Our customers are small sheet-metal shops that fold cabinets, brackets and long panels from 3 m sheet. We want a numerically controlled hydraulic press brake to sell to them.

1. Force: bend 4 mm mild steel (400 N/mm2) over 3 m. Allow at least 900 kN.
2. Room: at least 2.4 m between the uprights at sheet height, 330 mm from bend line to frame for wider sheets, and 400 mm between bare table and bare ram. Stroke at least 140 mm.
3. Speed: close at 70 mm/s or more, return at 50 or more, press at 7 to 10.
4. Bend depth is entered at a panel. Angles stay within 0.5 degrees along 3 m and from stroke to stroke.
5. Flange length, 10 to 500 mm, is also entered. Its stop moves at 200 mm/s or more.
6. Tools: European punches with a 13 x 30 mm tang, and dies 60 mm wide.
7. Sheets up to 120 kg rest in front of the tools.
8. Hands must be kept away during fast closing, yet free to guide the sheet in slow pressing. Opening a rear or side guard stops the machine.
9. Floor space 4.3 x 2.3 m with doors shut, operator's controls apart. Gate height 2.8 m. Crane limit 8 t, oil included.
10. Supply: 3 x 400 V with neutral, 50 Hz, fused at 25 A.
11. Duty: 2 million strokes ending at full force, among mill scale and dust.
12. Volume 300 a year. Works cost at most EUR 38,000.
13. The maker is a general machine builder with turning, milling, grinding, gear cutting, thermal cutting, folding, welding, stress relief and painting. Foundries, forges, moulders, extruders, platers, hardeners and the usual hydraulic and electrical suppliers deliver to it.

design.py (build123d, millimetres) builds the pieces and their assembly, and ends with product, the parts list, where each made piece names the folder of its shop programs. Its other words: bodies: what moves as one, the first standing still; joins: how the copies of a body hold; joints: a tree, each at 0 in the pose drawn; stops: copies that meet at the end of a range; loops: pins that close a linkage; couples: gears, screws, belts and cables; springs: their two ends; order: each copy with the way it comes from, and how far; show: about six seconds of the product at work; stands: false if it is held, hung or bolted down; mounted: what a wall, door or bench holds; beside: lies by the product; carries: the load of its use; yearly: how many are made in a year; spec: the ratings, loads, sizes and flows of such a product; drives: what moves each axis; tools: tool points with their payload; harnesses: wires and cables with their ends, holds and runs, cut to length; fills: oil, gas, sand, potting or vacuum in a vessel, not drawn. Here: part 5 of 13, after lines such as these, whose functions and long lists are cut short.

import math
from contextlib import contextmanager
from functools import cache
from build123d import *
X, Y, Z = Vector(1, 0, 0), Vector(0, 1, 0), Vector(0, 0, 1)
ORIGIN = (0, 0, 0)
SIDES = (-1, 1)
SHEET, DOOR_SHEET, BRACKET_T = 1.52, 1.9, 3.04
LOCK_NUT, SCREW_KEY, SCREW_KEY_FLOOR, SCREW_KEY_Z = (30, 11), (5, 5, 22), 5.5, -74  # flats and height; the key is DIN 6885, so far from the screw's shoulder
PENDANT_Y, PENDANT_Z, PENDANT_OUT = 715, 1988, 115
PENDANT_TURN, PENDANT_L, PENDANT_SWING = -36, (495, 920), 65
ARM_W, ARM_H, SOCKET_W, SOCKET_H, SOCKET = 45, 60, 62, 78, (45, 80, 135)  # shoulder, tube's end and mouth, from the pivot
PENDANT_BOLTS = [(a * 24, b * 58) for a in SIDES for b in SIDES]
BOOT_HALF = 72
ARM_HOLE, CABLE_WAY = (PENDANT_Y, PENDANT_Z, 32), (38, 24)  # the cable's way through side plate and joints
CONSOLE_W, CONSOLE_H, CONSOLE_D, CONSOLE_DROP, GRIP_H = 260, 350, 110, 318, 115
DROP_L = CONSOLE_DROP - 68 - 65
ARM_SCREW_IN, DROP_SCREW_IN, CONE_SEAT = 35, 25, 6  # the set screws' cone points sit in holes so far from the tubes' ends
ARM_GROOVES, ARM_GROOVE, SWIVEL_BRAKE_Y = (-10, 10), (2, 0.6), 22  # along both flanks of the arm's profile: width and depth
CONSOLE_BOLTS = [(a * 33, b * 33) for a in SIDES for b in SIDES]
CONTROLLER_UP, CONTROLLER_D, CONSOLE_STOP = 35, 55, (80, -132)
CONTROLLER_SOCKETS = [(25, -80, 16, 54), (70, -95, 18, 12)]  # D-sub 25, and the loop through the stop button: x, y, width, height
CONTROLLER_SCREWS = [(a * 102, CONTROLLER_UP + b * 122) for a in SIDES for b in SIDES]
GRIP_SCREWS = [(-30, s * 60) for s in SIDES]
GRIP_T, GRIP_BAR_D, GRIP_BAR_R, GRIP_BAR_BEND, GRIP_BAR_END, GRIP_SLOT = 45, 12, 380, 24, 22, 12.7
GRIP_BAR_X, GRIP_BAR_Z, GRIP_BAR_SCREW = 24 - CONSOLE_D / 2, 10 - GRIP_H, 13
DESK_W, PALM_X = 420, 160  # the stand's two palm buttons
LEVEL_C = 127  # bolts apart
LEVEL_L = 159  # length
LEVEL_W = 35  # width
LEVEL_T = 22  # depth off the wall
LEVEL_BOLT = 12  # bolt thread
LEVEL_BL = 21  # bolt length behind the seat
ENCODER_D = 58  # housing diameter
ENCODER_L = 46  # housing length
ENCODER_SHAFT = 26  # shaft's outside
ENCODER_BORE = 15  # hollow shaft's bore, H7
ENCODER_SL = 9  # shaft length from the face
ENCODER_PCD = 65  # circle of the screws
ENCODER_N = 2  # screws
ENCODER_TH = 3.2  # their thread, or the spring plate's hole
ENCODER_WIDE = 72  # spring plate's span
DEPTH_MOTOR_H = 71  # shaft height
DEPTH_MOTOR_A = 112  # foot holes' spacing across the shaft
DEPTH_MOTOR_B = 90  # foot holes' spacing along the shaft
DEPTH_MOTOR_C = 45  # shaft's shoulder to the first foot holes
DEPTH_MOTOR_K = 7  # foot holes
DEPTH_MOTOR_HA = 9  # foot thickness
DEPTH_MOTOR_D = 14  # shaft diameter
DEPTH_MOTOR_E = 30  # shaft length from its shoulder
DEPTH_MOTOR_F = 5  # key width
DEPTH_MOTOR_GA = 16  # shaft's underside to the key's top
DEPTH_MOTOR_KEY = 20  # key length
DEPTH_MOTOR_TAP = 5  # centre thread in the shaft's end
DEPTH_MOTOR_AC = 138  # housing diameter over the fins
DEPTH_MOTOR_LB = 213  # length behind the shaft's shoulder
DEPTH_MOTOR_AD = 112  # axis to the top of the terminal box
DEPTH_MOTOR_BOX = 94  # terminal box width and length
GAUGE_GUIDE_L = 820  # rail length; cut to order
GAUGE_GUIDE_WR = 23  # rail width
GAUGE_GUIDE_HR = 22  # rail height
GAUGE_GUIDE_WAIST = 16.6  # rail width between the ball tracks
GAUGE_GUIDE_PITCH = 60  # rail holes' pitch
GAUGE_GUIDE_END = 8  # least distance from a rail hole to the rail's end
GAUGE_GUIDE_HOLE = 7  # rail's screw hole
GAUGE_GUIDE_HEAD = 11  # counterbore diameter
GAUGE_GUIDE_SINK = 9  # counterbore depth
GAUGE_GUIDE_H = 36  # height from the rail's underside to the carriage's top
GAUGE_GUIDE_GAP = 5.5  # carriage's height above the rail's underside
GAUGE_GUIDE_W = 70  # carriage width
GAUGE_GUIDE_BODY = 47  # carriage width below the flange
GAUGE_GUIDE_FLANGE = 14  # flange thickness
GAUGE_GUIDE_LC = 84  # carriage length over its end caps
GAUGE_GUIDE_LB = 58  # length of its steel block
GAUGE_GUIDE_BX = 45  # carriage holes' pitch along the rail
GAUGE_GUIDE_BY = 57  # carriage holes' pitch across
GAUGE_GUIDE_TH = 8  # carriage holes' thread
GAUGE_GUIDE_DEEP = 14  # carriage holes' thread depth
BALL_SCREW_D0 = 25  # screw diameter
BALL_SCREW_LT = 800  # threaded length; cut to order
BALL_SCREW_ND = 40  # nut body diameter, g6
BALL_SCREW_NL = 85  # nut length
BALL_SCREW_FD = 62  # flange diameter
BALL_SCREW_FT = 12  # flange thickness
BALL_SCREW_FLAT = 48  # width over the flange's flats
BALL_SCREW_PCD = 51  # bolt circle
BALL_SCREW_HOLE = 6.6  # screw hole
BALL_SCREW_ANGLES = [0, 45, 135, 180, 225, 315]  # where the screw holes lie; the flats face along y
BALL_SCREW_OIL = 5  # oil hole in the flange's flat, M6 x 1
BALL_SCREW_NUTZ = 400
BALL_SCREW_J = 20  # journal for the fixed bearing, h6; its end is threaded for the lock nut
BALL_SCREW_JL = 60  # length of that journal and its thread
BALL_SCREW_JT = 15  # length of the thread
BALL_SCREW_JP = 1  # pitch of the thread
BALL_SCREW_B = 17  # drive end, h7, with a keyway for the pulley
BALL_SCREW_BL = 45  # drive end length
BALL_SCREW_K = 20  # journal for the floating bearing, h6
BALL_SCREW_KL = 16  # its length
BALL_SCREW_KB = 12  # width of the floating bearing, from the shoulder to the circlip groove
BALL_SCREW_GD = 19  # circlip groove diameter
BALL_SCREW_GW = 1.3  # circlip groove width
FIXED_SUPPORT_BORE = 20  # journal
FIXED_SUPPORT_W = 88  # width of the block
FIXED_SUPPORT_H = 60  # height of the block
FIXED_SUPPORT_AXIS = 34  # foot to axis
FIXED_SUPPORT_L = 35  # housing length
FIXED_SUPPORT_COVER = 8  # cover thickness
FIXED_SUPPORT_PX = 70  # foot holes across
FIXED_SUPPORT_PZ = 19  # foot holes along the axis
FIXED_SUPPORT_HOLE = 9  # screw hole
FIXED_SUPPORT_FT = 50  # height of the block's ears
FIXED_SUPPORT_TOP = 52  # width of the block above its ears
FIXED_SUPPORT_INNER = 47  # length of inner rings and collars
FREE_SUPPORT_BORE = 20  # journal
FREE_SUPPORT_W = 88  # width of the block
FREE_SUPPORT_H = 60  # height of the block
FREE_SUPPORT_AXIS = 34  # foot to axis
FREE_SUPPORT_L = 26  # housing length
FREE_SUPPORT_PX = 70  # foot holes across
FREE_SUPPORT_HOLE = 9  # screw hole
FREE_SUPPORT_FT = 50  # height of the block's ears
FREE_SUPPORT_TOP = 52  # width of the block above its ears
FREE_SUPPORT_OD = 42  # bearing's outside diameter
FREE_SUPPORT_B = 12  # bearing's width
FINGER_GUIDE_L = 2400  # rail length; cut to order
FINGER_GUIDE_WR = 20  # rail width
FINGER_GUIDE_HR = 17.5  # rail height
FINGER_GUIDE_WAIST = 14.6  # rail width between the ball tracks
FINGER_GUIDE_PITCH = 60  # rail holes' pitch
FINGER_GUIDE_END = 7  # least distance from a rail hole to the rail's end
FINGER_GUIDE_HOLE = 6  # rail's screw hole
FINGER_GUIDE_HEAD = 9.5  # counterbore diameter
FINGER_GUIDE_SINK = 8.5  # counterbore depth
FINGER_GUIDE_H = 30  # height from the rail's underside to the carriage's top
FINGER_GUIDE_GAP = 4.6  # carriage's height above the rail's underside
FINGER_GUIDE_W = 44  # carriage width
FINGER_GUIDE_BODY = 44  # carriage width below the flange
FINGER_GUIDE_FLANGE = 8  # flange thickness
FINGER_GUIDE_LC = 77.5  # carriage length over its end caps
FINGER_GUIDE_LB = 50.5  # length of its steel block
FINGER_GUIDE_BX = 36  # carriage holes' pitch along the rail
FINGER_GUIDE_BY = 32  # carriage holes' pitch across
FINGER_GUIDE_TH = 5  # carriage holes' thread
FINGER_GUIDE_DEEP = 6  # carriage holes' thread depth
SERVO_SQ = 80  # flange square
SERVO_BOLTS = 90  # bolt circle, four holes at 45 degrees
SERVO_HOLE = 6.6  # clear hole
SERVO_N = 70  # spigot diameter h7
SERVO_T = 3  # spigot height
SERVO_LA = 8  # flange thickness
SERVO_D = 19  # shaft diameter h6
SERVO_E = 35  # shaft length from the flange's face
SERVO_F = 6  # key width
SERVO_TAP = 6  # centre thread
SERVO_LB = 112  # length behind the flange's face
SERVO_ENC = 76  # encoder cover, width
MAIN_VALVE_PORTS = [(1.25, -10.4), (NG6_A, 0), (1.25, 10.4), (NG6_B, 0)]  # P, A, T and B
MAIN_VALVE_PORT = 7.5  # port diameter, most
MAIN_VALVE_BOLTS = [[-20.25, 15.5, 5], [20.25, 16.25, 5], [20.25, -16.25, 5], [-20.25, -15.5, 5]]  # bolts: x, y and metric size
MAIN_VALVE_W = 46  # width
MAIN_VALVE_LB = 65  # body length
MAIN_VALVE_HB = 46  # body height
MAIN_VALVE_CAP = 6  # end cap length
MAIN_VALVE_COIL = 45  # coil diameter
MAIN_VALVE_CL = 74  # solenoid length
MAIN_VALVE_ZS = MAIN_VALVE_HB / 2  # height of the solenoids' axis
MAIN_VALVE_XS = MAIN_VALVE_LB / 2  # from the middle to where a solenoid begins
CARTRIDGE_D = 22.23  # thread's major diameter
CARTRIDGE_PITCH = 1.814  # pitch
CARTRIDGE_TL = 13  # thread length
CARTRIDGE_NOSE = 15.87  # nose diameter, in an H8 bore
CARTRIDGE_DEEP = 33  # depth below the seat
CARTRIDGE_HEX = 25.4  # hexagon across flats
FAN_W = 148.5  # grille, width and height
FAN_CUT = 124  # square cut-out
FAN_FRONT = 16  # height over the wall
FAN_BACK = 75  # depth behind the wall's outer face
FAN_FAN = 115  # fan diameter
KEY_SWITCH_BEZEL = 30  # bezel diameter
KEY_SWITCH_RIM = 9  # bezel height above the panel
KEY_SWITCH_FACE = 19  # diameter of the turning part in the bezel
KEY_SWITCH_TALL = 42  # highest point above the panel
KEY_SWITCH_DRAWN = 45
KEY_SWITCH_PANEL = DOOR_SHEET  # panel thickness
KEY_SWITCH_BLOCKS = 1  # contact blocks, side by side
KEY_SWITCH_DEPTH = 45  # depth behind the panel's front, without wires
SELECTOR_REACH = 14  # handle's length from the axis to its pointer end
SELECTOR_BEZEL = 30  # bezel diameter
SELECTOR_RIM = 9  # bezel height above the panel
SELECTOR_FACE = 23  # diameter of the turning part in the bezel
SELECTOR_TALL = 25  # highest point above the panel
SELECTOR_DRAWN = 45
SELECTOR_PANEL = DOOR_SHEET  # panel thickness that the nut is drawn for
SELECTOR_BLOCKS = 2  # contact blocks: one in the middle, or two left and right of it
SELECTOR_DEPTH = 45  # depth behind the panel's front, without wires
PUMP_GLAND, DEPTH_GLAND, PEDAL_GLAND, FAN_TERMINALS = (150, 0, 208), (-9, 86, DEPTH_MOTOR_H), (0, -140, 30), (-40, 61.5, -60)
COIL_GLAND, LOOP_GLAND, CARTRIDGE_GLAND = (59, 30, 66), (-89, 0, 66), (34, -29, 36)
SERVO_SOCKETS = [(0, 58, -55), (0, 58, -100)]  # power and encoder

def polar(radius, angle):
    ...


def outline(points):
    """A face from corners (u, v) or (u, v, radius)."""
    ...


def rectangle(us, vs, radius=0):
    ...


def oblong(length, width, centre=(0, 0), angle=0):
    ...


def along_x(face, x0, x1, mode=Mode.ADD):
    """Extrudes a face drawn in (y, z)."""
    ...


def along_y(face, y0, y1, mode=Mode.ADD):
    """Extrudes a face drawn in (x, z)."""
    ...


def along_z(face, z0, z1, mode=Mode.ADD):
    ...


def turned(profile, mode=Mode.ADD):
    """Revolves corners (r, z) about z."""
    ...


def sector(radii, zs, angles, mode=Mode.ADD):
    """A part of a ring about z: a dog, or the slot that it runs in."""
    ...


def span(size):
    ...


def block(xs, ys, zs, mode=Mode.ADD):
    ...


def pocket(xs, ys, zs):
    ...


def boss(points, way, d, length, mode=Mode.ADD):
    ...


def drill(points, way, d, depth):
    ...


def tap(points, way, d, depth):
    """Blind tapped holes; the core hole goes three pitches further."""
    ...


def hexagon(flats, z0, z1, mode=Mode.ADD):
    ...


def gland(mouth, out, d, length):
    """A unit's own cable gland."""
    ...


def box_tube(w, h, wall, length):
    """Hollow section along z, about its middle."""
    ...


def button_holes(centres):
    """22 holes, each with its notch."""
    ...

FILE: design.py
@cache
def make_cable_gland():
    with BuildPart() as gland:
        boss([ORIGIN], -Z, 25, 10)
        hexagon(30, 0, 18)
        turned([(0, 18), (14, 18), (10, 28), (0, 28)])
        drill([(0, 0, -10)], Z, 14, 38)
    return gland.part


# ---------------------------------------------------------------- Pendant and pedal

def make_arm_tube(length, screw_in):
    with BuildPart() as tube:
        box_tube(ARM_W, ARM_H, 3, length)
        for s in SIDES:
            for y in ARM_GROOVES:
                pocket((s * (ARM_W / 2 - ARM_GROOVE[1]), s * ARM_W / 2), [y + v for v in span(ARM_GROOVE[0])], span(length))
        drill([(0, ARM_H / 2, z) for z in span(length - 2 * screw_in)], -Y, CONE_SEAT, 3)
    return tube.part


def make_inner_arm():
    return make_arm_tube(PENDANT_L[0] - 2 * SOCKET[1], ARM_SCREW_IN)


def make_outer_arm():
    return make_arm_tube(PENDANT_L[1] - 2 * SOCKET[1], ARM_SCREW_IN)


def make_drop_tube():
    return make_arm_tube(DROP_L, DROP_SCREW_IN)


def make_cone_screw():
    """ISO 4027, M8 x 12."""
    with BuildPart() as screw:
        turned([(0, -12), (1, -12), (4, -9), (4, 0), (0, 0)])
        hexagon(4, -5, 0, Mode.SUBTRACT)
    return screw.part


def arm_socket(s):
    """A socket along x for the arm's tube, with a set screw from above and the cable's way through its floor."""
    shoulder, floor, mouth = (s * x for x in SOCKET)
    along_x(rectangle(span(SOCKET_W), span(SOCKET_H), 8), *sorted((shoulder, mouth)))
    pocket((floor, mouth), span(ARM_W + 0.1), (-ARM_H / 2, ARM_H / 2 + 0.1))
    along_x(rectangle(*map(span, CABLE_WAY), 6), *sorted((shoulder, floor)), Mode.SUBTRACT)
    drill([(mouth - s * 20, 0, 0)], Z, 8, SOCKET_H)

def make_joint_fork(on_wall):
    """The cable passes between its two pivots."""
    with BuildPart() as fork:
        if on_wall:
            along_x(rectangle(span(SOCKET_W), span(SOCKET_H), 8), -PENDANT_OUT, -SOCKET[0])
            along_x(rectangle(span(76), span(146), 8), -PENDANT_OUT, 18 - PENDANT_OUT)
            drill([(-PENDANT_OUT, y, z) for y, z in PENDANT_BOLTS], X, 11, 18)
            drill([(-PENDANT_OUT, 0, 0)], X, ARM_HOLE[2] + 10, PENDANT_OUT - SOCKET[0])
        else:
            arm_socket(-1)
        for s in SIDES:
            along_z(outline([(-SOCKET[0], -26), (28, -26, 25), (28, 26, 25), (-SOCKET[0], 26)]), *sorted((s * 22, s * 36)))
            boss([(0, 0, s * CABLE_WAY[1] / 2)], Z * s, 20, 15)
        sector((15, 22), (-22, -16), (170, 190))
    return fork.part


@cache
def make_joint_tongue():
    with BuildPart() as tongue:
        arm_socket(1)
        for zs in ((-22, -CABLE_WAY[1] / 2), (CABLE_WAY[1] / 2, 21.95)):
            along_z(outline([(SOCKET[0], -26), (SOCKET[0], 26), (-28, 26, 25), (-28, -26, 25)]), *zs)
        Cylinder(10.04, 50, mode=Mode.SUBTRACT)
        sector((14.5, 22.5), (-22, -15.5), (170 - PENDANT_SWING, 190 + PENDANT_SWING), Mode.SUBTRACT)
    return tongue.part


@cache
def make_joint_boot():
    start, end = Vector(-BOOT_HALF, 0), Vector(*polar(BOOT_HALF, PENDANT_TURN))
    folds = [0, 31, 22, 38, 27, 41, 29, 41, 27, 38, 22, 31, 0]
    stations = [(start - X * 10, X, 0)]
    for k, fold in enumerate(folds):
        t = k / (len(folds) - 1)
        stations.append((start * (1 - t) ** 2 + end * t ** 2, end * t - start * (1 - t), fold))
    stations.append((end + end.normalized() * 10, end, 0))
    with BuildPart() as boot:
        for wall, mode in ((3, Mode.ADD), (-1.7, Mode.SUBTRACT)):  # the cuffs are drawn unstretched
            loft([Plane(p, Z.cross(way), way) * rectangle(span(SOCKET_W + 1.2 * fold + 2 * wall), span(SOCKET_H + 1.8 * fold + 2 * wall), 8 + 0.8 * fold + wall) for p, way, fold in stations], ruled=True, mode=mode)
    return boot.part


def drop_socket(mouth, floor):
    pocket((-ARM_H / 2, ARM_H / 2 + 0.1), span(ARM_W + 0.1), (mouth, floor))
    drill([(0, 0, (mouth + floor) / 2)], X, 8, SOCKET_H)


def make_pendant_elbow():
    half, inside = SOCKET_H / 2, ARM_H / 2 - 3
    with BuildPart() as elbow:
        along_y(outline([(-SOCKET[0], half), (5, half), (half, 5), (half, -115), (-half, -115), (-half, -half), (-SOCKET[0], -half)]), *span(SOCKET_W))
        arm_socket(-1)
        drop_socket(-115, -65)
        along_y(outline([(-SOCKET[1], inside), (inside, inside, 50), (inside, -65), (-inside, -65), (-inside, -inside, 20), (-SOCKET[1], -inside)]), *span(ARM_W - 6), Mode.SUBTRACT)
    return elbow.part


def make_swivel_socket():
    """z from the console's top."""
    with BuildPart() as socket:
        along_z(rectangle(span(SOCKET_H), span(SOCKET_H), 10), 24, 118)
        boss([(-SOCKET_H / 2, SWIVEL_BRAKE_Y, 34)], -X, 10, 6)  # the brake's screw
        drop_socket(118, 68)
        turned([(0, 24), (25.04, 24), (25.04, 40), (32, 40), (32, 50.1), (20, 50.1), (20, 68), (0, 68)], Mode.SUBTRACT)
        sector((21.5, 30.5), (50, 56), (-160, 160), Mode.SUBTRACT)
    return socket.part


def make_swivel_flange():
    with BuildPart() as flange:
        along_z(rectangle(span(86), span(86), 8), 0, 10)
        turned([(0, 10), (36, 10), (36, 23.9), (25, 23.9), (25, 40), (31.5, 40), (31.5, 50), (0, 50)])
        sector((22, 30), (50, 55), (-10, 10))
        drill([ORIGIN], Z, 38, 50)
        drill([(x, y, 0) for x, y in CONSOLE_BOLTS], Z, 6, 10)
    return flange.part


def console_plan(inset):
    """x toward the operator."""
    d, w = CONSOLE_D / 2, CONSOLE_W / 2 - inset
    return outline([(d, -w), (d, w), (inset - d, w, 12 - inset), (inset - d, -w, 12 - inset)])


def make_console_shell():
    with BuildPart() as shell:
        along_z(console_plan(0), BRACKET_T - CONSOLE_H, -BRACKET_T)
        along_z(console_plan(SHEET), -CONSOLE_H, 0, Mode.SUBTRACT)
    return shell.part


def make_console_roof():
    with BuildPart() as roof:
        along_z(console_plan(0), -BRACKET_T, 0)
        drill([ORIGIN], -Z, 38, BRACKET_T)
        drill([(x, y, 0) for x, y in CONSOLE_BOLTS], -Z, 6.6, BRACKET_T)
    return roof.part


def make_console_floor():
    with BuildPart() as floor:
        along_z(console_plan(0), 0, BRACKET_T)
        drill([(x, y, 0) for x, y in GRIP_SCREWS], Z, 6.6, BRACKET_T)
    return floor.part


def make_console_front():
    with BuildPart() as front:
        block(span(CONSOLE_W), span(CONSOLE_H), (-DOOR_SHEET, 0))
        pocket(span(190), (CONTROLLER_UP - 115, CONTROLLER_UP + 115), (-3, 0))
        drill([(x, y, 0) for x, y in CONTROLLER_SCREWS], -Z, 4, 3)
        button_holes([CONSOLE_STOP])
    return front.part


def on_grip_bar(s, along, x=GRIP_BAR_X):
    """A point so far along one of the bar's straight ends."""
    return Vector(x, s * along, -GRIP_BAR_R).rotate(Axis.X, s * GRIP_BAR_BEND / 2) + Z * (GRIP_BAR_Z + GRIP_BAR_R)


def make_grip_bar():
    tips, roots = ([on_grip_bar(s, along) for s in SIDES] for along in (GRIP_BAR_END, 0))
    with BuildPart() as bar:
        with BuildLine():
            Line(tips[0], roots[0])
            ThreePointArc(roots[0], (GRIP_BAR_X, 0, GRIP_BAR_Z), roots[1])
            Line(roots[1], tips[1])
        with BuildSketch(Plane(tips[0], X, roots[0] - tips[0])):
            Circle(GRIP_BAR_D / 2)
        sweep()
        drill([on_grip_bar(s, GRIP_BAR_SCREW, GRIP_BAR_X + GRIP_BAR_D) for s in SIDES], -X, 4.5, 2 * GRIP_BAR_D)
    return bar.part


def make_console_grip():
    """Two horns for the bar that the pendant is pulled by."""
    half, back, floor = CONSOLE_W / 2, -CONSOLE_D / 2, GRIP_BAR_X - GRIP_BAR_D / 2
    with BuildPart() as grip:
        along_x(outline([(-half, 0), (-half, -GRIP_H, 8), (-84, -GRIP_H, 4), (-66, -52, 12), (66, -52, 12), (84, -GRIP_H, 4), (half, -GRIP_H, 8), (half, 0)]), back, back + GRIP_T)
        for s in SIDES:
            along_x(oblong(2 * GRIP_BAR_END + GRIP_SLOT, GRIP_SLOT, tuple(on_grip_bar(s, 0))[1:], s * GRIP_BAR_BEND / 2), floor, back + GRIP_T, Mode.SUBTRACT)
        tap([on_grip_bar(s, GRIP_BAR_SCREW, floor) for s in SIDES], -X, 4, 10)
        tap([(x, y, 0) for x, y in GRIP_SCREWS], -Z, 6, 16)
    return grip.part


def make_controller():
    with BuildPart() as controller:
        along_z(rectangle(span(220), span(260), 6), 0, 6)
        block(span(188), span(228), (-CONTROLLER_D, 0))
        pocket(span(160), (20, 105), (5, 6))
        with Locations((0, -52, 6)):
            with GridLocations(28, 26, 6, 4):
                Box(20, 18, 2)
        for x, y, w, h in CONTROLLER_SOCKETS:
            with Locations((x, y, -CONTROLLER_D)):
                Box(w, h, 6, mode=Mode.SUBTRACT)
        drill([(x, y - CONTROLLER_UP, 0) for x, y in CONTROLLER_SCREWS], Z, 4.5, 6)
    return controller.part


def make_pedal_stand():
    """A hooded twin pedal, and on its post a desk with two shrouded palm buttons; foot and hands come from +y."""
    with BuildPart() as stand:
        along_z(rectangle(span(DESK_W + 20), span(260), 15), 0, 8)
        along_y(outline([(-200, 8), (200, 8), (200, 135, 25), (-200, 135, 25)]), -115, 100)
        along_y(outline([(-197, 8), (197, 8), (197, 132, 22), (-197, 132, 22)]), -70, 100, Mode.SUBTRACT)
        for s in SIDES:
            along_x(outline([(-70, 8), (90, 8), (90, 30), (-70, 50)]), s * 100 - 42, s * 100 + 42)
        boss([(0, -92, 135)], Z, 28, 640)
        gland(PEDAL_GLAND, -Y, 25, 25)
        along_z(rectangle(span(DESK_W), (-142, -42), 6), 775, 850)
        for x in (-PALM_X, PALM_X):
            along_y(outline([(x - 48, 850), (x + 48, 850), (x + 48, 925, 20), (x - 48, 925, 20)]), -136, -48)
            along_y(outline([(x - 46, 850), (x + 46, 850), (x + 46, 923, 18), (x - 46, 923, 18)]), -134, -48, Mode.SUBTRACT)
            boss([(x, -92, 850)], Z, 30, 14)
            boss([(x, -92, 864)], Z, 55, 12)
    return stand.part


def make_pedal_stop_head():
    with BuildPart() as head:
        turned([(0, 0), (14, 0), (14, 20), (20, 20), (20, 36, 8), (0, 36)])
    return head.part


# ---------------------------------------------------------------- Catalogue units

def make_level_gauge():
    with BuildPart() as gauge:
        Box(LEVEL_W, LEVEL_L, LEVEL_T - 5, align=(Align.CENTER, Align.CENTER, Align.MIN))
        fillet(gauge.edges().filter_by(Axis.Z), 8)
        with Locations((0, 0, LEVEL_T - 5)):
            Box(LEVEL_W * 0.5, LEVEL_C - 26, 4, mode=Mode.SUBTRACT)  # window
        with Locations((0, LEVEL_C / 2, 0), (0, -LEVEL_C / 2, 0)):
            Cylinder(LEVEL_BOLT / 2, LEVEL_BL, align=(Align.CENTER, Align.CENTER, Align.MAX))
        with BuildSketch(Plane.XY.offset(LEVEL_T - 5)):
            with Locations((0, LEVEL_C / 2), (0, -LEVEL_C / 2)):
                RegularPolygon(LEVEL_BOLT * 0.75, 6, major_radius=False)
        extrude(amount=5)
    return gauge.part


def make_encoder_housing():
    with BuildPart() as housing:
        Cylinder(ENCODER_D / 2, ENCODER_L, align=(Align.CENTER, Align.CENTER, Align.MAX))
        fillet(housing.edges().sort_by(Axis.Z)[0], 2)
        Box(ENCODER_WIDE, 12, 0.5, align=(Align.CENTER, Align.CENTER, Align.MIN))  # spring plate
        top = 0.5
        with Locations((0, 0, top)):
            with PolarLocations(ENCODER_PCD / 2, ENCODER_N):
                Cylinder(ENCODER_TH / 2, 5, align=(Align.CENTER, Align.CENTER, Align.MAX), mode=Mode.SUBTRACT)
        with Locations(Location((ENCODER_D / 2 - 3, 0, -ENCODER_L * 0.6), (0, 90, 0))):
            Cylinder(6, 17, align=(Align.CENTER, Align.CENTER, Align.MIN))  # plug M12
        with Locations((0, 0, -ENCODER_L * 0.7)):
            Cylinder(ENCODER_SHAFT / 2 + 0.1, 2 * ENCODER_L, align=(Align.CENTER, Align.CENTER, Align.MIN), mode=Mode.SUBTRACT)
        Cylinder(ENCODER_BORE / 2 + 1, 3 * ENCODER_L, mode=Mode.SUBTRACT)
    return housing.part


def make_encoder_shaft():
    with BuildPart() as shaft:
        with Locations((0, 0, ENCODER_SL)):
            Cylinder(ENCODER_SHAFT / 2, ENCODER_SL + ENCODER_L * 0.7 - 0.2, align=(Align.CENTER, Align.CENTER, Align.MAX))
        chamfer(shaft.edges().sort_by(Axis.Z)[-1], 0.5)
        Cylinder(ENCODER_BORE / 2, 3 * ENCODER_L, mode=Mode.SUBTRACT)
        drill([(0, 0, ENCODER_SL / 2)], Y, 3, ENCODER_SHAFT)
    return shaft.part


def on_its_feet(part):
    return part.moved(Plane(origin=(0, 0, DEPTH_MOTOR_H), x_dir=(0, 1, 0), z_dir=(1, 0, 0)).location)


def make_depth_motor_housing():
    front, back = -0.14 * DEPTH_MOTOR_AC, -DEPTH_MOTOR_LB + 0.4 * DEPTH_MOTOR_AC  # the finned part
    cowl = make_depth_motor_cowl()
    with BuildPart() as housing:
        with Locations((0, 0, front)):
            Cylinder(DEPTH_MOTOR_AC * 0.44, front - back, align=(Align.CENTER, Align.CENTER, Align.MAX))
            Cylinder(DEPTH_MOTOR_AC * 0.48, DEPTH_MOTOR_AC * 0.12, align=(Align.CENTER, Align.CENTER, Align.MAX))  # front shield
            Cylinder(DEPTH_MOTOR_AC * 0.46, DEPTH_MOTOR_AC * 0.09, align=(Align.CENTER, Align.CENTER, Align.MIN))
            Cylinder(DEPTH_MOTOR_AC * 0.2, -front - 1, align=(Align.CENTER, Align.CENTER, Align.MIN))  # bearing seat
        long = DEPTH_MOTOR_B + 3 * DEPTH_MOTOR_K
        with Locations((0, -DEPTH_MOTOR_H, -DEPTH_MOTOR_C - DEPTH_MOTOR_B / 2)):
            with Locations((DEPTH_MOTOR_A / 2 + 1.4 * DEPTH_MOTOR_K, 0, 0)):
                Box(DEPTH_MOTOR_A / 2 + 1.4 * DEPTH_MOTOR_K - 0.26 * DEPTH_MOTOR_AC, DEPTH_MOTOR_HA, long, align=(Align.MAX, Align.MIN, Align.CENTER))  # feet
            with Locations((-DEPTH_MOTOR_A / 2 - 1.4 * DEPTH_MOTOR_K, 0, 0)):
                Box(DEPTH_MOTOR_A / 2 + 1.4 * DEPTH_MOTOR_K - 0.26 * DEPTH_MOTOR_AC, DEPTH_MOTOR_HA, long, align=(Align.MIN, Align.MIN, Align.CENTER))
            with Locations((0.3 * DEPTH_MOTOR_AC, 0, 0), (-0.3 * DEPTH_MOTOR_AC, 0, 0)):
                Box(0.08 * DEPTH_MOTOR_AC, DEPTH_MOTOR_H - 0.25 * DEPTH_MOTOR_AC, long, align=(Align.CENTER, Align.MIN, Align.CENTER))
        with Locations(*[Location((x, -DEPTH_MOTOR_H, z), (90, 0, 0)) for x in (-DEPTH_MOTOR_A / 2, DEPTH_MOTOR_A / 2) for z in (-DEPTH_MOTOR_C, -DEPTH_MOTOR_C - DEPTH_MOTOR_B)]):
            Cylinder(DEPTH_MOTOR_K / 2, 3 * DEPTH_MOTOR_HA, mode=Mode.SUBTRACT)
        with Locations((DEPTH_MOTOR_AD - 1, 0, front - DEPTH_MOTOR_BOX * 0.62)):  # the terminal box is at the side: it faces down, and is opened from under the tank
            Box(DEPTH_MOTOR_AD - DEPTH_MOTOR_AC * 0.4, DEPTH_MOTOR_BOX, DEPTH_MOTOR_BOX, align=(Align.MAX, Align.CENTER, Align.CENTER))
        with Locations((DEPTH_MOTOR_AD - 4, 0, front - DEPTH_MOTOR_BOX * 0.62)):
            Box(8, DEPTH_MOTOR_BOX, DEPTH_MOTOR_BOX + 4)  # its lid
            with Locations(*[(4, y, z) for y in span(DEPTH_MOTOR_BOX - 10) for z in span(DEPTH_MOTOR_BOX - 10)]):
                Box(2, 6, 6, mode=Mode.SUBTRACT)  # screws, sunk
        gland((DEPTH_GLAND[1], DEPTH_GLAND[2] - DEPTH_MOTOR_H, DEPTH_GLAND[0]), Z, 18, 22)
        Cylinder(DEPTH_MOTOR_D / 2 + 0.1, 3 * DEPTH_MOTOR_LB, mode=Mode.SUBTRACT)
        with Locations((0, 0, (front + back) / 2)):
            Cylinder(0.22 * DEPTH_MOTOR_AC + 0.5, (front - back) / 2 + 6, mode=Mode.SUBTRACT)  # the rotor's room
        with BuildSketch(Plane.XY.offset(front)):
            with PolarLocations(DEPTH_MOTOR_AC * 0.45, 36):
                Rectangle(DEPTH_MOTOR_AC * 0.1, DEPTH_MOTOR_AC * 0.018)
        extrude(amount=back - front)  # cooling fins
        add(cowl)
    return on_its_feet(housing.part)


def make_depth_motor_cowl():
    with BuildPart() as cowl:
        with Locations((0, 0, -DEPTH_MOTOR_LB)):
            Cylinder(DEPTH_MOTOR_AC / 2, DEPTH_MOTOR_AC * 0.4, align=(Align.CENTER, Align.CENTER, Align.MIN))
        fillet(cowl.edges().group_by(Axis.Z)[0], DEPTH_MOTOR_AC * 0.05)
        with Locations((0, 0, 3 - DEPTH_MOTOR_LB)):
            Cylinder(DEPTH_MOTOR_AC * 0.47, DEPTH_MOTOR_AC, align=(Align.CENTER, Align.CENTER, Align.MIN), mode=Mode.SUBTRACT)
        with BuildSketch(Plane.XY.offset(-DEPTH_MOTOR_LB)):
            for k in (0.36, 0.3, 0.24, 0.18, 0.12):
                Circle(DEPTH_MOTOR_AC * (k + 0.018))
                Circle(DEPTH_MOTOR_AC * (k - 0.018), mode=Mode.SUBTRACT)
            with PolarLocations(0, 3):
                Rectangle(DEPTH_MOTOR_AC, DEPTH_MOTOR_AC * 0.04, mode=Mode.SUBTRACT)  # spokes
        extrude(amount=4, mode=Mode.SUBTRACT)  # air grille
    return cowl.part


def make_depth_motor_shaft():
    with BuildPart() as shaft:
        with Locations((0, 0, DEPTH_MOTOR_E)):
            Cylinder(DEPTH_MOTOR_D / 2, DEPTH_MOTOR_E + DEPTH_MOTOR_LB - 0.1 * DEPTH_MOTOR_AC, align=(Align.CENTER, Align.CENTER, Align.MAX))
        chamfer(shaft.edges().group_by(Axis.Z)[-1], DEPTH_MOTOR_D * 0.05)
        with Locations((0, DEPTH_MOTOR_GA - DEPTH_MOTOR_D / 2, DEPTH_MOTOR_E / 2)):
            Box(DEPTH_MOTOR_F, DEPTH_MOTOR_D / 2, DEPTH_MOTOR_KEY, align=(Align.CENTER, Align.MAX, Align.CENTER))  # key
        with Locations((0, 0, DEPTH_MOTOR_E)):
            Cylinder(DEPTH_MOTOR_TAP / 2, 4 * DEPTH_MOTOR_TAP, mode=Mode.SUBTRACT)
        with Locations((0, 0, 0.13 * DEPTH_MOTOR_AC - DEPTH_MOTOR_LB / 2)):
            Cylinder(0.22 * DEPTH_MOTOR_AC, DEPTH_MOTOR_LB / 2 - 0.27 * DEPTH_MOTOR_AC)  # rotor
        with Locations((0, 0, -DEPTH_MOTOR_LB + 0.2 * DEPTH_MOTOR_AC)):
            Cylinder(DEPTH_MOTOR_AC * 0.1, DEPTH_MOTOR_AC * 0.16)  # fan
            with PolarLocations(DEPTH_MOTOR_AC * 0.22, 7):
                Box(DEPTH_MOTOR_AC * 0.28, 3, DEPTH_MOTOR_AC * 0.16)
    return on_its_feet(shaft.part)


def make_circlip(groove, t, width, lug, lug_w, hole, gap):
    inner = groove / 2  # it sits on the groove's floor
    across = gap / 2 + lug_w / 2  # from the middle to a plier hole
    with BuildPart() as ring:
        with BuildSketch() as flat:
            with Locations((0, 0.2 * width)):
                Circle(inner + 0.8 * width)  # off centre: the ring thins towards its lugs
            with Locations((-across, -0.6 * inner), (across, -0.6 * inner)):
                Rectangle(lug_w, inner + lug, align=(Align.CENTER, Align.MAX))
            Circle(inner + lug, mode=Mode.INTERSECT)
            Circle(inner, mode=Mode.SUBTRACT)
            Rectangle(gap, inner + 2 * lug, align=(Align.CENTER, Align.MAX), mode=Mode.SUBTRACT)
            fillet(flat.vertices(), 0.15 * width)
            down = math.sqrt((inner + lug - hole) ** 2 - across**2)
            with Locations((-across, -down), (across, -down)):
                Circle(hole / 2, mode=Mode.SUBTRACT)  # for the pliers
        extrude(amount=t)
    return ring.part


def rail_section(width, waist, h, play=0):
    """A profile rail's section, grown by the play."""
    w, n = width / 2 + play, waist / 2 + play
    flank = [(w, -play), (w, h * 0.45), (n, h * 0.58), (n, h * 0.68), (w, h * 0.8), (w, h * 0.95 + play), (w - h * 0.05, h + play)]
    return outline(flank + [(-y, z) for y, z in flank[::-1]])


def make_gauge_guide_rail():
    count = int((GAUGE_GUIDE_L - 2 * GAUGE_GUIDE_END) // GAUGE_GUIDE_PITCH) + 1
    with BuildPart() as rail:
        along_x(rail_section(GAUGE_GUIDE_WR, GAUGE_GUIDE_WAIST, GAUGE_GUIDE_HR), *span(GAUGE_GUIDE_L))
        with Locations((0, 0, GAUGE_GUIDE_HR)):
            with GridLocations(GAUGE_GUIDE_PITCH, 1, count, 1):
                CounterBoreHole(GAUGE_GUIDE_HOLE / 2, GAUGE_GUIDE_HEAD / 2, GAUGE_GUIDE_SINK)
    return rail.part


def make_gauge_guide_carriage():
    with BuildPart() as carriage:
        with Locations((0, 0, GAUGE_GUIDE_H)):
            Box(GAUGE_GUIDE_LB, GAUGE_GUIDE_BODY, GAUGE_GUIDE_H - GAUGE_GUIDE_GAP, align=(Align.CENTER, Align.CENTER, Align.MAX))
            Box(GAUGE_GUIDE_LB, GAUGE_GUIDE_W, GAUGE_GUIDE_FLANGE, align=(Align.CENTER, Align.CENTER, Align.MAX))
        chamfer(carriage.edges().filter_by(Axis.X).group_by(Axis.Z)[-1], GAUGE_GUIDE_H * 0.02)
        with Locations((0, 0, GAUGE_GUIDE_GAP)):  # the plastic end caps, a little smaller than the block
            Box(GAUGE_GUIDE_LC, GAUGE_GUIDE_BODY * 0.97, (GAUGE_GUIDE_H - GAUGE_GUIDE_GAP) * 0.95, align=(Align.CENTER, Align.CENTER, Align.MIN))
        with Locations((GAUGE_GUIDE_LC / 2 - GAUGE_GUIDE_H * 0.04, 0, GAUGE_GUIDE_GAP), (GAUGE_GUIDE_H * 0.04 - GAUGE_GUIDE_LC / 2, 0, GAUGE_GUIDE_GAP)):  # the line between cap and end seal
            Box(0.3, GAUGE_GUIDE_W, GAUGE_GUIDE_H, align=(Align.CENTER, Align.CENTER, Align.MIN), mode=Mode.SUBTRACT)
            Box(0.3, GAUGE_GUIDE_BODY * 0.94, (GAUGE_GUIDE_H - GAUGE_GUIDE_GAP) * 0.92, align=(Align.CENTER, Align.CENTER, Align.MIN))
        along_x(rail_section(GAUGE_GUIDE_WR, GAUGE_GUIDE_WAIST, GAUGE_GUIDE_HR, 0.15), *span(GAUGE_GUIDE_LC), Mode.SUBTRACT)
        with Locations((0, 0, GAUGE_GUIDE_H - GAUGE_GUIDE_DEEP / 2)):
            with GridLocations(GAUGE_GUIDE_BX, GAUGE_GUIDE_BY, 2, 2):
                Cylinder(GAUGE_GUIDE_TH / 2, GAUGE_GUIDE_DEEP, mode=Mode.SUBTRACT)
    return carriage.part


def make_ball_screw_screw():
    low = (Align.CENTER, Align.CENTER, Align.MIN)
    with BuildPart() as screw:
        Cylinder(BALL_SCREW_D0 / 2, BALL_SCREW_LT, align=low)  # the ball thread, at its major diameter
        chamfer(screw.edges().filter_by(GeomType.CIRCLE), 0.05 * BALL_SCREW_D0)
        with Locations((0, 0, -BALL_SCREW_JL)):
            Cylinder(BALL_SCREW_J / 2, BALL_SCREW_JL, align=low)
        with Locations((0, 0, -BALL_SCREW_JL - BALL_SCREW_BL)):
            Cylinder(BALL_SCREW_B / 2, BALL_SCREW_BL, align=low)
        with Locations((0, 0, BALL_SCREW_LT)):
            Cylinder(BALL_SCREW_K / 2, BALL_SCREW_KL, align=low)
        ends = screw.edges().filter_by(GeomType.CIRCLE).sort_by(Axis.Z)
        chamfer([ends[0], ends[-1]], 0.5)
        with BuildSketch(Plane.XY.offset(BALL_SCREW_LT + BALL_SCREW_KB)):  # circlip groove
            Circle(BALL_SCREW_K / 2 + 1)
            Circle(BALL_SCREW_GD / 2, mode=Mode.SUBTRACT)
        extrude(amount=BALL_SCREW_GW, mode=Mode.SUBTRACT)
        with BuildSketch(Plane.XY.offset(BALL_SCREW_JT - BALL_SCREW_JL)):  # run-out of the lock nut's thread
            Circle(BALL_SCREW_J / 2 + 1)
            Circle(BALL_SCREW_J / 2 - 0.7 * BALL_SCREW_JP, mode=Mode.SUBTRACT)
        extrude(amount=1.5 * BALL_SCREW_JP, mode=Mode.SUBTRACT)
        along_x(oblong(SCREW_KEY[2], SCREW_KEY[0], (0, SCREW_KEY_Z), 90), SCREW_KEY_FLOOR, BALL_SCREW_B, Mode.SUBTRACT)
    return screw.part


def make_ball_screw_nut():
    low = (Align.CENTER, Align.CENTER, Align.MIN)
    with BuildPart() as nut:
        with Locations((0, 0, BALL_SCREW_NUTZ - BALL_SCREW_FT)):
            Cylinder(BALL_SCREW_FD / 2, BALL_SCREW_FT, align=low)
            Box(BALL_SCREW_FD, BALL_SCREW_FLAT, BALL_SCREW_FT, align=low, mode=Mode.INTERSECT)
        with Locations(*[(BALL_SCREW_PCD / 2 * math.cos(math.radians(a)), BALL_SCREW_PCD / 2 * math.sin(math.radians(a)), BALL_SCREW_NUTZ) for a in BALL_SCREW_ANGLES]):
            Hole(BALL_SCREW_HOLE / 2)
        with Locations((0, 0, BALL_SCREW_NUTZ)):
            Cylinder(BALL_SCREW_ND / 2, BALL_SCREW_NL - BALL_SCREW_FT, align=low)
        chamfer(nut.edges().filter_by(GeomType.CIRCLE).sort_by(Axis.Z)[-1], 0.8)
        with Locations((0, 0, BALL_SCREW_NUTZ)):
            Hole(BALL_SCREW_D0 / 2 + 0.2)
        with Locations((0, 0, BALL_SCREW_NUTZ - BALL_SCREW_FT), (0, 0, BALL_SCREW_NUTZ + BALL_SCREW_NL - BALL_SCREW_FT)):  # seats of the wipers
            Cylinder(BALL_SCREW_D0 / 2 + 0.25 * (BALL_SCREW_ND - BALL_SCREW_D0), 2, mode=Mode.SUBTRACT)
        with Locations(Location((0, -BALL_SCREW_FLAT / 2, BALL_SCREW_NUTZ - BALL_SCREW_FT / 2), (90, 0, 0))):
            Cylinder(BALL_SCREW_OIL / 2, BALL_SCREW_FLAT - BALL_SCREW_D0 + 2, mode=Mode.SUBTRACT)
            Cylinder(3, 12, mode=Mode.SUBTRACT)
    return nut.part


def make_fixed_support_housing():
    top = (Align.CENTER, Align.CENTER, Align.MAX)
    with BuildPart() as housing:
        with Locations((0, -FIXED_SUPPORT_AXIS, -2)):
            Box(FIXED_SUPPORT_W, FIXED_SUPPORT_FT, FIXED_SUPPORT_L, align=(Align.CENTER, Align.MIN, Align.MAX))
            Box(FIXED_SUPPORT_TOP, FIXED_SUPPORT_H, FIXED_SUPPORT_L, align=(Align.CENTER, Align.MIN, Align.MAX))
        with Locations((0, 0, -2 - FIXED_SUPPORT_L)):
            Box(FIXED_SUPPORT_TOP - 2, min(FIXED_SUPPORT_TOP - 2, 2 * (FIXED_SUPPORT_H - FIXED_SUPPORT_AXIS) - 2), FIXED_SUPPORT_COVER, align=top)
        with Locations(*[Location((x * FIXED_SUPPORT_PX / 2, 0, -2 - FIXED_SUPPORT_L / 2 + z * FIXED_SUPPORT_PZ / 2), (90, 0, 0)) for x in (-1, 1) for z in (-1, 1)]):
            Cylinder(FIXED_SUPPORT_HOLE / 2, 3 * FIXED_SUPPORT_H, mode=Mode.SUBTRACT)
        Cylinder(0.7 * FIXED_SUPPORT_BORE + 1.55, 4 * FIXED_SUPPORT_L, mode=Mode.SUBTRACT)
    return housing.part


def make_fixed_support_inner():
    with BuildPart() as inner:
        Cylinder(0.7 * FIXED_SUPPORT_BORE + 1.5, FIXED_SUPPORT_INNER, align=(Align.CENTER, Align.CENTER, Align.MAX))  # collars and inner rings
        Cylinder(FIXED_SUPPORT_BORE / 2, 3 * FIXED_SUPPORT_INNER, mode=Mode.SUBTRACT)
    return inner.part


def make_free_support_housing():
    low = (Align.CENTER, Align.CENTER, Align.MIN)
    with BuildPart() as housing:
        with Locations((0, -FREE_SUPPORT_AXIS, 0)):
            Box(FREE_SUPPORT_W, FREE_SUPPORT_FT, FREE_SUPPORT_L, align=(Align.CENTER, Align.MIN, Align.CENTER))
            Box(FREE_SUPPORT_TOP, FREE_SUPPORT_H, FREE_SUPPORT_L, align=(Align.CENTER, Align.MIN, Align.CENTER))
        with Locations(*[Location((x * FREE_SUPPORT_PX / 2, 0, 0), (90, 0, 0)) for x in (-1, 1)]):
            Cylinder(FREE_SUPPORT_HOLE / 2, 3 * FREE_SUPPORT_H, mode=Mode.SUBTRACT)
        Cylinder(FREE_SUPPORT_OD / 2 + 0.03, 3 * FREE_SUPPORT_L, mode=Mode.SUBTRACT)
    return housing.part


def make_free_support_bearing():
    with BuildPart() as bearing:
        Cylinder(FREE_SUPPORT_OD / 2, FREE_SUPPORT_B)
        chamfer(bearing.edges(), 0.4)
        with Locations((0, 0, FREE_SUPPORT_B / 2), (0, 0, -FREE_SUPPORT_B / 2)):  # the shields
            Torus((FREE_SUPPORT_OD + FREE_SUPPORT_BORE) / 4, 0.08 * (FREE_SUPPORT_OD - FREE_SUPPORT_BORE), mode=Mode.SUBTRACT)
        Cylinder(FREE_SUPPORT_BORE / 2, 2 * FREE_SUPPORT_B, mode=Mode.SUBTRACT)
    return bearing.part


def make_finger_guide_rail():
    count = int((FINGER_GUIDE_L - 2 * FINGER_GUIDE_END) // FINGER_GUIDE_PITCH) + 1
    with BuildPart() as rail:
        along_x(rail_section(FINGER_GUIDE_WR, FINGER_GUIDE_WAIST, FINGER_GUIDE_HR), *span(FINGER_GUIDE_L))
        with Locations((0, 0, FINGER_GUIDE_HR)):
            with GridLocations(FINGER_GUIDE_PITCH, 1, count, 1):
                CounterBoreHole(FINGER_GUIDE_HOLE / 2, FINGER_GUIDE_HEAD / 2, FINGER_GUIDE_SINK)
    return rail.part


def make_finger_guide_carriage():
    with BuildPart() as carriage:
        with Locations((0, 0, FINGER_GUIDE_H)):
            Box(FINGER_GUIDE_LB, FINGER_GUIDE_BODY, FINGER_GUIDE_H - FINGER_GUIDE_GAP, align=(Align.CENTER, Align.CENTER, Align.MAX))
            Box(FINGER_GUIDE_LB, FINGER_GUIDE_W, FINGER_GUIDE_FLANGE, align=(Align.CENTER, Align.CENTER, Align.MAX))
        chamfer(carriage.edges().filter_by(Axis.X).group_by(Axis.Z)[-1], FINGER_GUIDE_H * 0.02)
        with Locations((0, 0, FINGER_GUIDE_GAP)):  # the plastic end caps, a little smaller than the block
            Box(FINGER_GUIDE_LC, FINGER_GUIDE_BODY * 0.97, (FINGER_GUIDE_H - FINGER_GUIDE_GAP) * 0.95, align=(Align.CENTER, Align.CENTER, Align.MIN))
        with Locations((FINGER_GUIDE_LC / 2 - FINGER_GUIDE_H * 0.04, 0, FINGER_GUIDE_GAP), (FINGER_GUIDE_H * 0.04 - FINGER_GUIDE_LC / 2, 0, FINGER_GUIDE_GAP)):  # the line between cap and end seal
            Box(0.3, FINGER_GUIDE_W, FINGER_GUIDE_H, align=(Align.CENTER, Align.CENTER, Align.MIN), mode=Mode.SUBTRACT)
            Box(0.3, FINGER_GUIDE_BODY * 0.94, (FINGER_GUIDE_H - FINGER_GUIDE_GAP) * 0.92, align=(Align.CENTER, Align.CENTER, Align.MIN))
        along_x(rail_section(FINGER_GUIDE_WR, FINGER_GUIDE_WAIST, FINGER_GUIDE_HR, 0.15), *span(FINGER_GUIDE_LC), Mode.SUBTRACT)
        with Locations((0, 0, FINGER_GUIDE_H - FINGER_GUIDE_DEEP / 2)):
            with GridLocations(FINGER_GUIDE_BX, FINGER_GUIDE_BY, 2, 2):
                Cylinder(FINGER_GUIDE_TH / 2, FINGER_GUIDE_DEEP, mode=Mode.SUBTRACT)
    return carriage.part


def make_servo_housing():
    top = (Align.CENTER, Align.CENTER, Align.MAX)
    with BuildPart() as housing:
        Box(SERVO_SQ, SERVO_SQ, SERVO_LB - 0.3 * SERVO_ENC, align=top)
        chamfer(housing.edges().filter_by(Axis.Z), 0.06 * SERVO_SQ)
        with Locations((0, 0, -SERVO_LA)):
            with GridLocations(SERVO_SQ, SERVO_SQ, 2, 2):
                Box(28, 28, SERVO_LB, align=top, mode=Mode.SUBTRACT)  # room for the screws
        with Locations((0, 0, 0.3 * SERVO_ENC - SERVO_LB)):
            Box(SERVO_ENC, SERVO_ENC, 0.3 * SERVO_ENC, align=top)  # encoder cover
        with Locations((0, 0, SERVO_T / 2)):
            Cylinder(SERVO_N / 2, SERVO_T)
        with PolarLocations(SERVO_BOLTS / 2, 4, 45):
            Cylinder(SERVO_HOLE / 2, 3 * SERVO_LA, mode=Mode.SUBTRACT)
        with Locations(*[(x, SERVO_SQ / 2, z) for x, _, z in SERVO_SOCKETS]):
            Box(24, 12, 22)
        boss(SERVO_SOCKETS, -Y, 17, 15)  # M17 sockets
        with Locations((0, 0, SERVO_T)):
            Cylinder(SERVO_D / 2 + 0.1, SERVO_T + 0.8 * SERVO_LB, align=top, mode=Mode.SUBTRACT)
    return housing.part


def make_servo_shaft():
    with BuildPart() as shaft:
        with Locations((0, 0, SERVO_E)):
            Cylinder(SERVO_D / 2, SERVO_E + 0.75 * SERVO_LB, align=(Align.CENTER, Align.CENTER, Align.MAX))
        chamfer(shaft.edges().group_by(Axis.Z)[-1], SERVO_D * 0.04)
        with Locations((0, SERVO_D / 2 + 0.4 * SERVO_F, 0.58 * SERVO_E)):
            Box(SERVO_F, SERVO_D / 2, 0.6 * SERVO_E, align=(Align.CENTER, Align.MAX, Align.CENTER))  # key
        with Locations((0, 0, SERVO_E)):
            Cylinder(SERVO_TAP / 2, 4 * SERVO_TAP, mode=Mode.SUBTRACT)
    return shaft.part


def make_valve_body(coils):
    low = (Align.CENTER, Align.CENTER, Align.MIN)
    with BuildPart() as body:
        Box(MAIN_VALVE_LB, MAIN_VALVE_W, MAIN_VALVE_HB, align=low)
        for s in (1, -1)[coils:]:
            with Locations(Location((s * (MAIN_VALVE_LB + MAIN_VALVE_CAP) / 2, 0, MAIN_VALVE_HB / 2), (0, 90, 0))):
                Cylinder(MAIN_VALVE_HB * 0.36, MAIN_VALVE_CAP)  # end cap over the spring
        for x, y, m in MAIN_VALVE_BOLTS:
            with Locations((x, y, MAIN_VALVE_HB)):
                CounterBoreHole(m / 2 + 0.3, m * 0.95, MAIN_VALVE_HB * 0.25)
        with Locations(*[(x, y, 0) for x, y in MAIN_VALVE_PORTS]):
            Cylinder(MAIN_VALVE_PORT / 2, MAIN_VALVE_HB * 0.3, align=low, mode=Mode.SUBTRACT)
            Cylinder(MAIN_VALVE_PORT / 2 + 1.2, 1.3, align=low, mode=Mode.SUBTRACT)  # O-ring seats
    return body.part

def make_valve_solenoids(coils):
    with BuildPart() as solenoids:
        for s in (1, -1)[:coils]:
            with Locations(Location((s * MAIN_VALVE_XS, 0, MAIN_VALVE_ZS), (0, s * 90, 0))):
                Cylinder(MAIN_VALVE_COIL / 2, MAIN_VALVE_CL * 0.72, align=(Align.CENTER, Align.CENTER, Align.MIN))
                Cylinder(MAIN_VALVE_COIL * 0.36, MAIN_VALVE_CL, align=(Align.CENTER, Align.CENTER, Align.MIN))  # nut and hand override
            with Locations((s * COIL_GLAND[0], 0, MAIN_VALVE_ZS + MAIN_VALVE_COIL / 2 - 4)):
                Box(30, 30, 42, align=(Align.CENTER, Align.CENTER, Align.MIN))  # coil plug A
            gland((s * COIL_GLAND[0], *COIL_GLAND[1:]), Y, 14, 15)
        if coils == 2:  # the pressing coil's plug has a second outlet, which leads on to the blocking valve
            gland(LOOP_GLAND, -X, 14, 15)
    return solenoids.part


def make_cartridge(height, coil=0):
    neck, stem, nose, deep = CARTRIDGE_D / 2 - CARTRIDGE_PITCH, CARTRIDGE_NOSE / 2 - 1.5, CARTRIDGE_NOSE / 2 - 0.03, -CARTRIDGE_DEEP
    with BuildPart() as valve:
        hexagon(CARTRIDGE_HEX, 0, 8)
        turned([(0, 0), (neck, 0), (neck, -3), (CARTRIDGE_D / 2, -3), (CARTRIDGE_D / 2, -CARTRIDGE_TL), (stem, -CARTRIDGE_TL), (stem, deep + 9), (nose, deep + 9), (nose, deep),
                (4.5, deep), (4.5, deep + 10), (0, deep + 10)])
        boss([ORIGIN], Z, 0.6 * CARTRIDGE_HEX, height)
        if coil:
            block(span(coil), span(coil), (12, 60))
            block((coil / 2, coil / 2 + 29), span(28), (22, 50))  # coil plug A
            gland(CARTRIDGE_GLAND, -Y, 14, 15)
    return valve.part


def make_fan_grille():
    with BuildPart() as grille:
        Box(FAN_W, FAN_W, FAN_FRONT, align=(Align.CENTER, Align.CENTER, Align.MIN))
        chamfer(grille.edges().group_by(Axis.Z)[-1], FAN_FRONT * 0.4)
        Box(FAN_CUT - 1, FAN_CUT - 1, 18, align=(Align.CENTER, Align.CENTER, Align.MAX))
        block(span(FAN_CUT + 1), span(30), (-6, -DOOR_SHEET))  # catches
        Box(FAN_FAN + 8, FAN_FAN + 8, FAN_BACK, align=(Align.CENTER, Align.CENTER, Align.MAX))
        with Locations((0, 0, -FAN_BACK)):
            Cylinder(FAN_FAN / 2, FAN_BACK - 14, align=(Align.CENTER, Align.CENTER, Align.MIN), mode=Mode.SUBTRACT)
            Cylinder(FAN_FAN / 5, FAN_BACK - 14, align=(Align.CENTER, Align.CENTER, Align.MIN))  # motor
        with Locations((0, 0, FAN_FRONT)):
            with GridLocations(1, 12, 1, int(FAN_CUT * 0.85 // 12)):
                Box(FAN_CUT * 0.85, 6, FAN_FRONT, mode=Mode.SUBTRACT)  # louvres
    return grille.part


def make_key_switch_head():
    with BuildPart() as head:
        with Locations((0, 0, KEY_SWITCH_RIM / 2)):
            Cylinder(KEY_SWITCH_BEZEL / 2, KEY_SWITCH_RIM)
        chamfer(head.edges().group_by(Axis.Z)[-1], 1.5)
        with Locations((0, 0, -8)):
            Cylinder(11, 16)  # M22 barrel through the panel
        with Locations((0, 11.5, -0.4 * KEY_SWITCH_PANEL)):
            Box(3, 2.4, 0.8 * KEY_SWITCH_PANEL)  # lug that sits in the hole's notch
        with Locations((0, 0, KEY_SWITCH_RIM / 2 + 1)):
            Cylinder(KEY_SWITCH_FACE / 2 + 0.15, KEY_SWITCH_RIM - 2, mode=Mode.SUBTRACT)  # pocket for the turning part
        with Locations((0, 0, -9)):
            Cylinder(8, 14, mode=Mode.SUBTRACT)
    return head.part


def make_key_switch_lock():
    with BuildPart() as lock:
        with Locations((0, 0, KEY_SWITCH_RIM / 2 + 1.75)):
            Cylinder(KEY_SWITCH_FACE / 2, KEY_SWITCH_RIM - 0.5)
        chamfer(lock.edges().group_by(Axis.Z)[-1], 0.6)
        with Locations((0, 0, (KEY_SWITCH_RIM + KEY_SWITCH_TALL) / 2 - 6)):
            Box(2, 8, KEY_SWITCH_TALL - KEY_SWITCH_RIM - 12)  # the key's blade
        with BuildSketch(Plane.YZ):
            with Locations((0, KEY_SWITCH_TALL - 10)):
                RectangleRounded(24, 20, 7)
            with Locations((0, KEY_SWITCH_TALL - 5)):
                Circle(2.5, mode=Mode.SUBTRACT)  # for a key ring
        extrude(amount=1, both=True)
    return lock.part.rotate(Axis.Z, KEY_SWITCH_DRAWN)


def make_key_switch_contacts():
    deep = KEY_SWITCH_DEPTH - 20
    with BuildPart() as block:
        with Locations((0, 0, -16)):
            Box(30, 34, 8)  # carrier, clamped on the barrel
        with Locations((0, 0, -14)):
            Cylinder(11.05, 4, mode=Mode.SUBTRACT)
        with Locations((0, 0, -20 - deep / 2)):
            with GridLocations(20, 1, KEY_SWITCH_BLOCKS, 1):
                Box(9.8, 40, deep)
        with Locations((0, 0, -KEY_SWITCH_DEPTH)):
            with GridLocations(20, 30, KEY_SWITCH_BLOCKS, 2):
                Cylinder(3.3, 8, mode=Mode.SUBTRACT)
        with Locations((0, 0, -KEY_SWITCH_DEPTH + 3)):
            with GridLocations(20, 30, KEY_SWITCH_BLOCKS, 2):
                Cylinder(2.9, 2)  # terminal screws
                with Locations((0, 0, -1)):
                    Box(5, 0.8, 1.2, mode=Mode.SUBTRACT)
        with Locations((0, 0, -KEY_SWITCH_DEPTH + 8)):
            with GridLocations(20, 40, KEY_SWITCH_BLOCKS, 2):
                Box(5, 8, 4, mode=Mode.SUBTRACT)  # wire entries
    return block.part


def make_selector_head():
    with BuildPart() as head:
        with Locations((0, 0, SELECTOR_RIM / 2)):
            Cylinder(SELECTOR_BEZEL / 2, SELECTOR_RIM)
        chamfer(head.edges().group_by(Axis.Z)[-1], 1.5)
        with Locations((0, 0, -8)):
            Cylinder(11, 16)  # M22 barrel through the panel
        with Locations((0, 11.5, -0.4 * SELECTOR_PANEL)):
            Box(3, 2.4, 0.8 * SELECTOR_PANEL)  # lug that sits in the hole's notch
        with Locations((0, 0, SELECTOR_RIM / 2 + 1)):
            Cylinder(SELECTOR_FACE / 2 + 0.15, SELECTOR_RIM - 2, mode=Mode.SUBTRACT)  # pocket for the turning part
        with Locations((0, 0, -9)):
            Cylinder(8, 14, mode=Mode.SUBTRACT)
    return head.part


def make_selector_nut():
    with BuildPart() as nut:
        with Locations((0, 0, -SELECTOR_PANEL - 2.5)):
            Cylinder(14.3, 5)
            Cylinder(11, 5, mode=Mode.SUBTRACT)
            with PolarLocations(14.6, 12):
                Cylinder(1.2, 5, mode=Mode.SUBTRACT)  # grips for the ring spanner
    return nut.part


def make_selector_handle():
    with BuildPart() as handle:
        with Locations((0, 0, SELECTOR_RIM / 2 + 1.25)):
            Cylinder(SELECTOR_FACE / 2, SELECTOR_RIM - 1.5)
        with BuildSketch(Plane.XY.offset(SELECTOR_RIM + 0.3)):
            with Locations((0, (SELECTOR_REACH - 13) / 2)):
                RectangleRounded(8, SELECTOR_REACH + 13, 3.5)
        extrude(amount=SELECTOR_TALL - SELECTOR_RIM - 0.3, taper=3)
        fillet(handle.edges().group_by(Axis.Z)[-1], 0.8)
        with Locations((0, SELECTOR_REACH / 2 + 1, SELECTOR_TALL)):
            Box(1.6, SELECTOR_REACH - 5, 1, mode=Mode.SUBTRACT)  # white pointer line
    return handle.part.rotate(Axis.Z, SELECTOR_DRAWN)


def make_selector_contacts():
    deep = SELECTOR_DEPTH - 20
    with BuildPart() as block:
        with Locations((0, 0, -16)):
            Box(30, 34, 8)  # carrier, clamped on the barrel
        with Locations((0, 0, -14)):
            Cylinder(11.05, 4, mode=Mode.SUBTRACT)
        with Locations((0, 0, -20 - deep / 2)):
            with GridLocations(20, 1, SELECTOR_BLOCKS, 1):  # three places, 10 apart; of two blocks the middle stays free
                Box(9.8, 40, deep)
        with Locations((0, 0, -SELECTOR_DEPTH)):
            with GridLocations(20, 30, SELECTOR_BLOCKS, 2):
                Cylinder(3.3, 8, mode=Mode.SUBTRACT)
        with Locations((0, 0, -SELECTOR_DEPTH + 3)):
            with GridLocations(20, 30, SELECTOR_BLOCKS, 2):
                Cylinder(2.9, 2)  # terminal screws
                with Locations((0, 0, -1)):
                    Box(5, 0.8, 1.2, mode=Mode.SUBTRACT)
        with Locations((0, 0, -SELECTOR_DEPTH + 8)):
            with GridLocations(20, 40, SELECTOR_BLOCKS, 2):
                Box(5, 8, 4, mode=Mode.SUBTRACT)  # wire entries
    return block.part
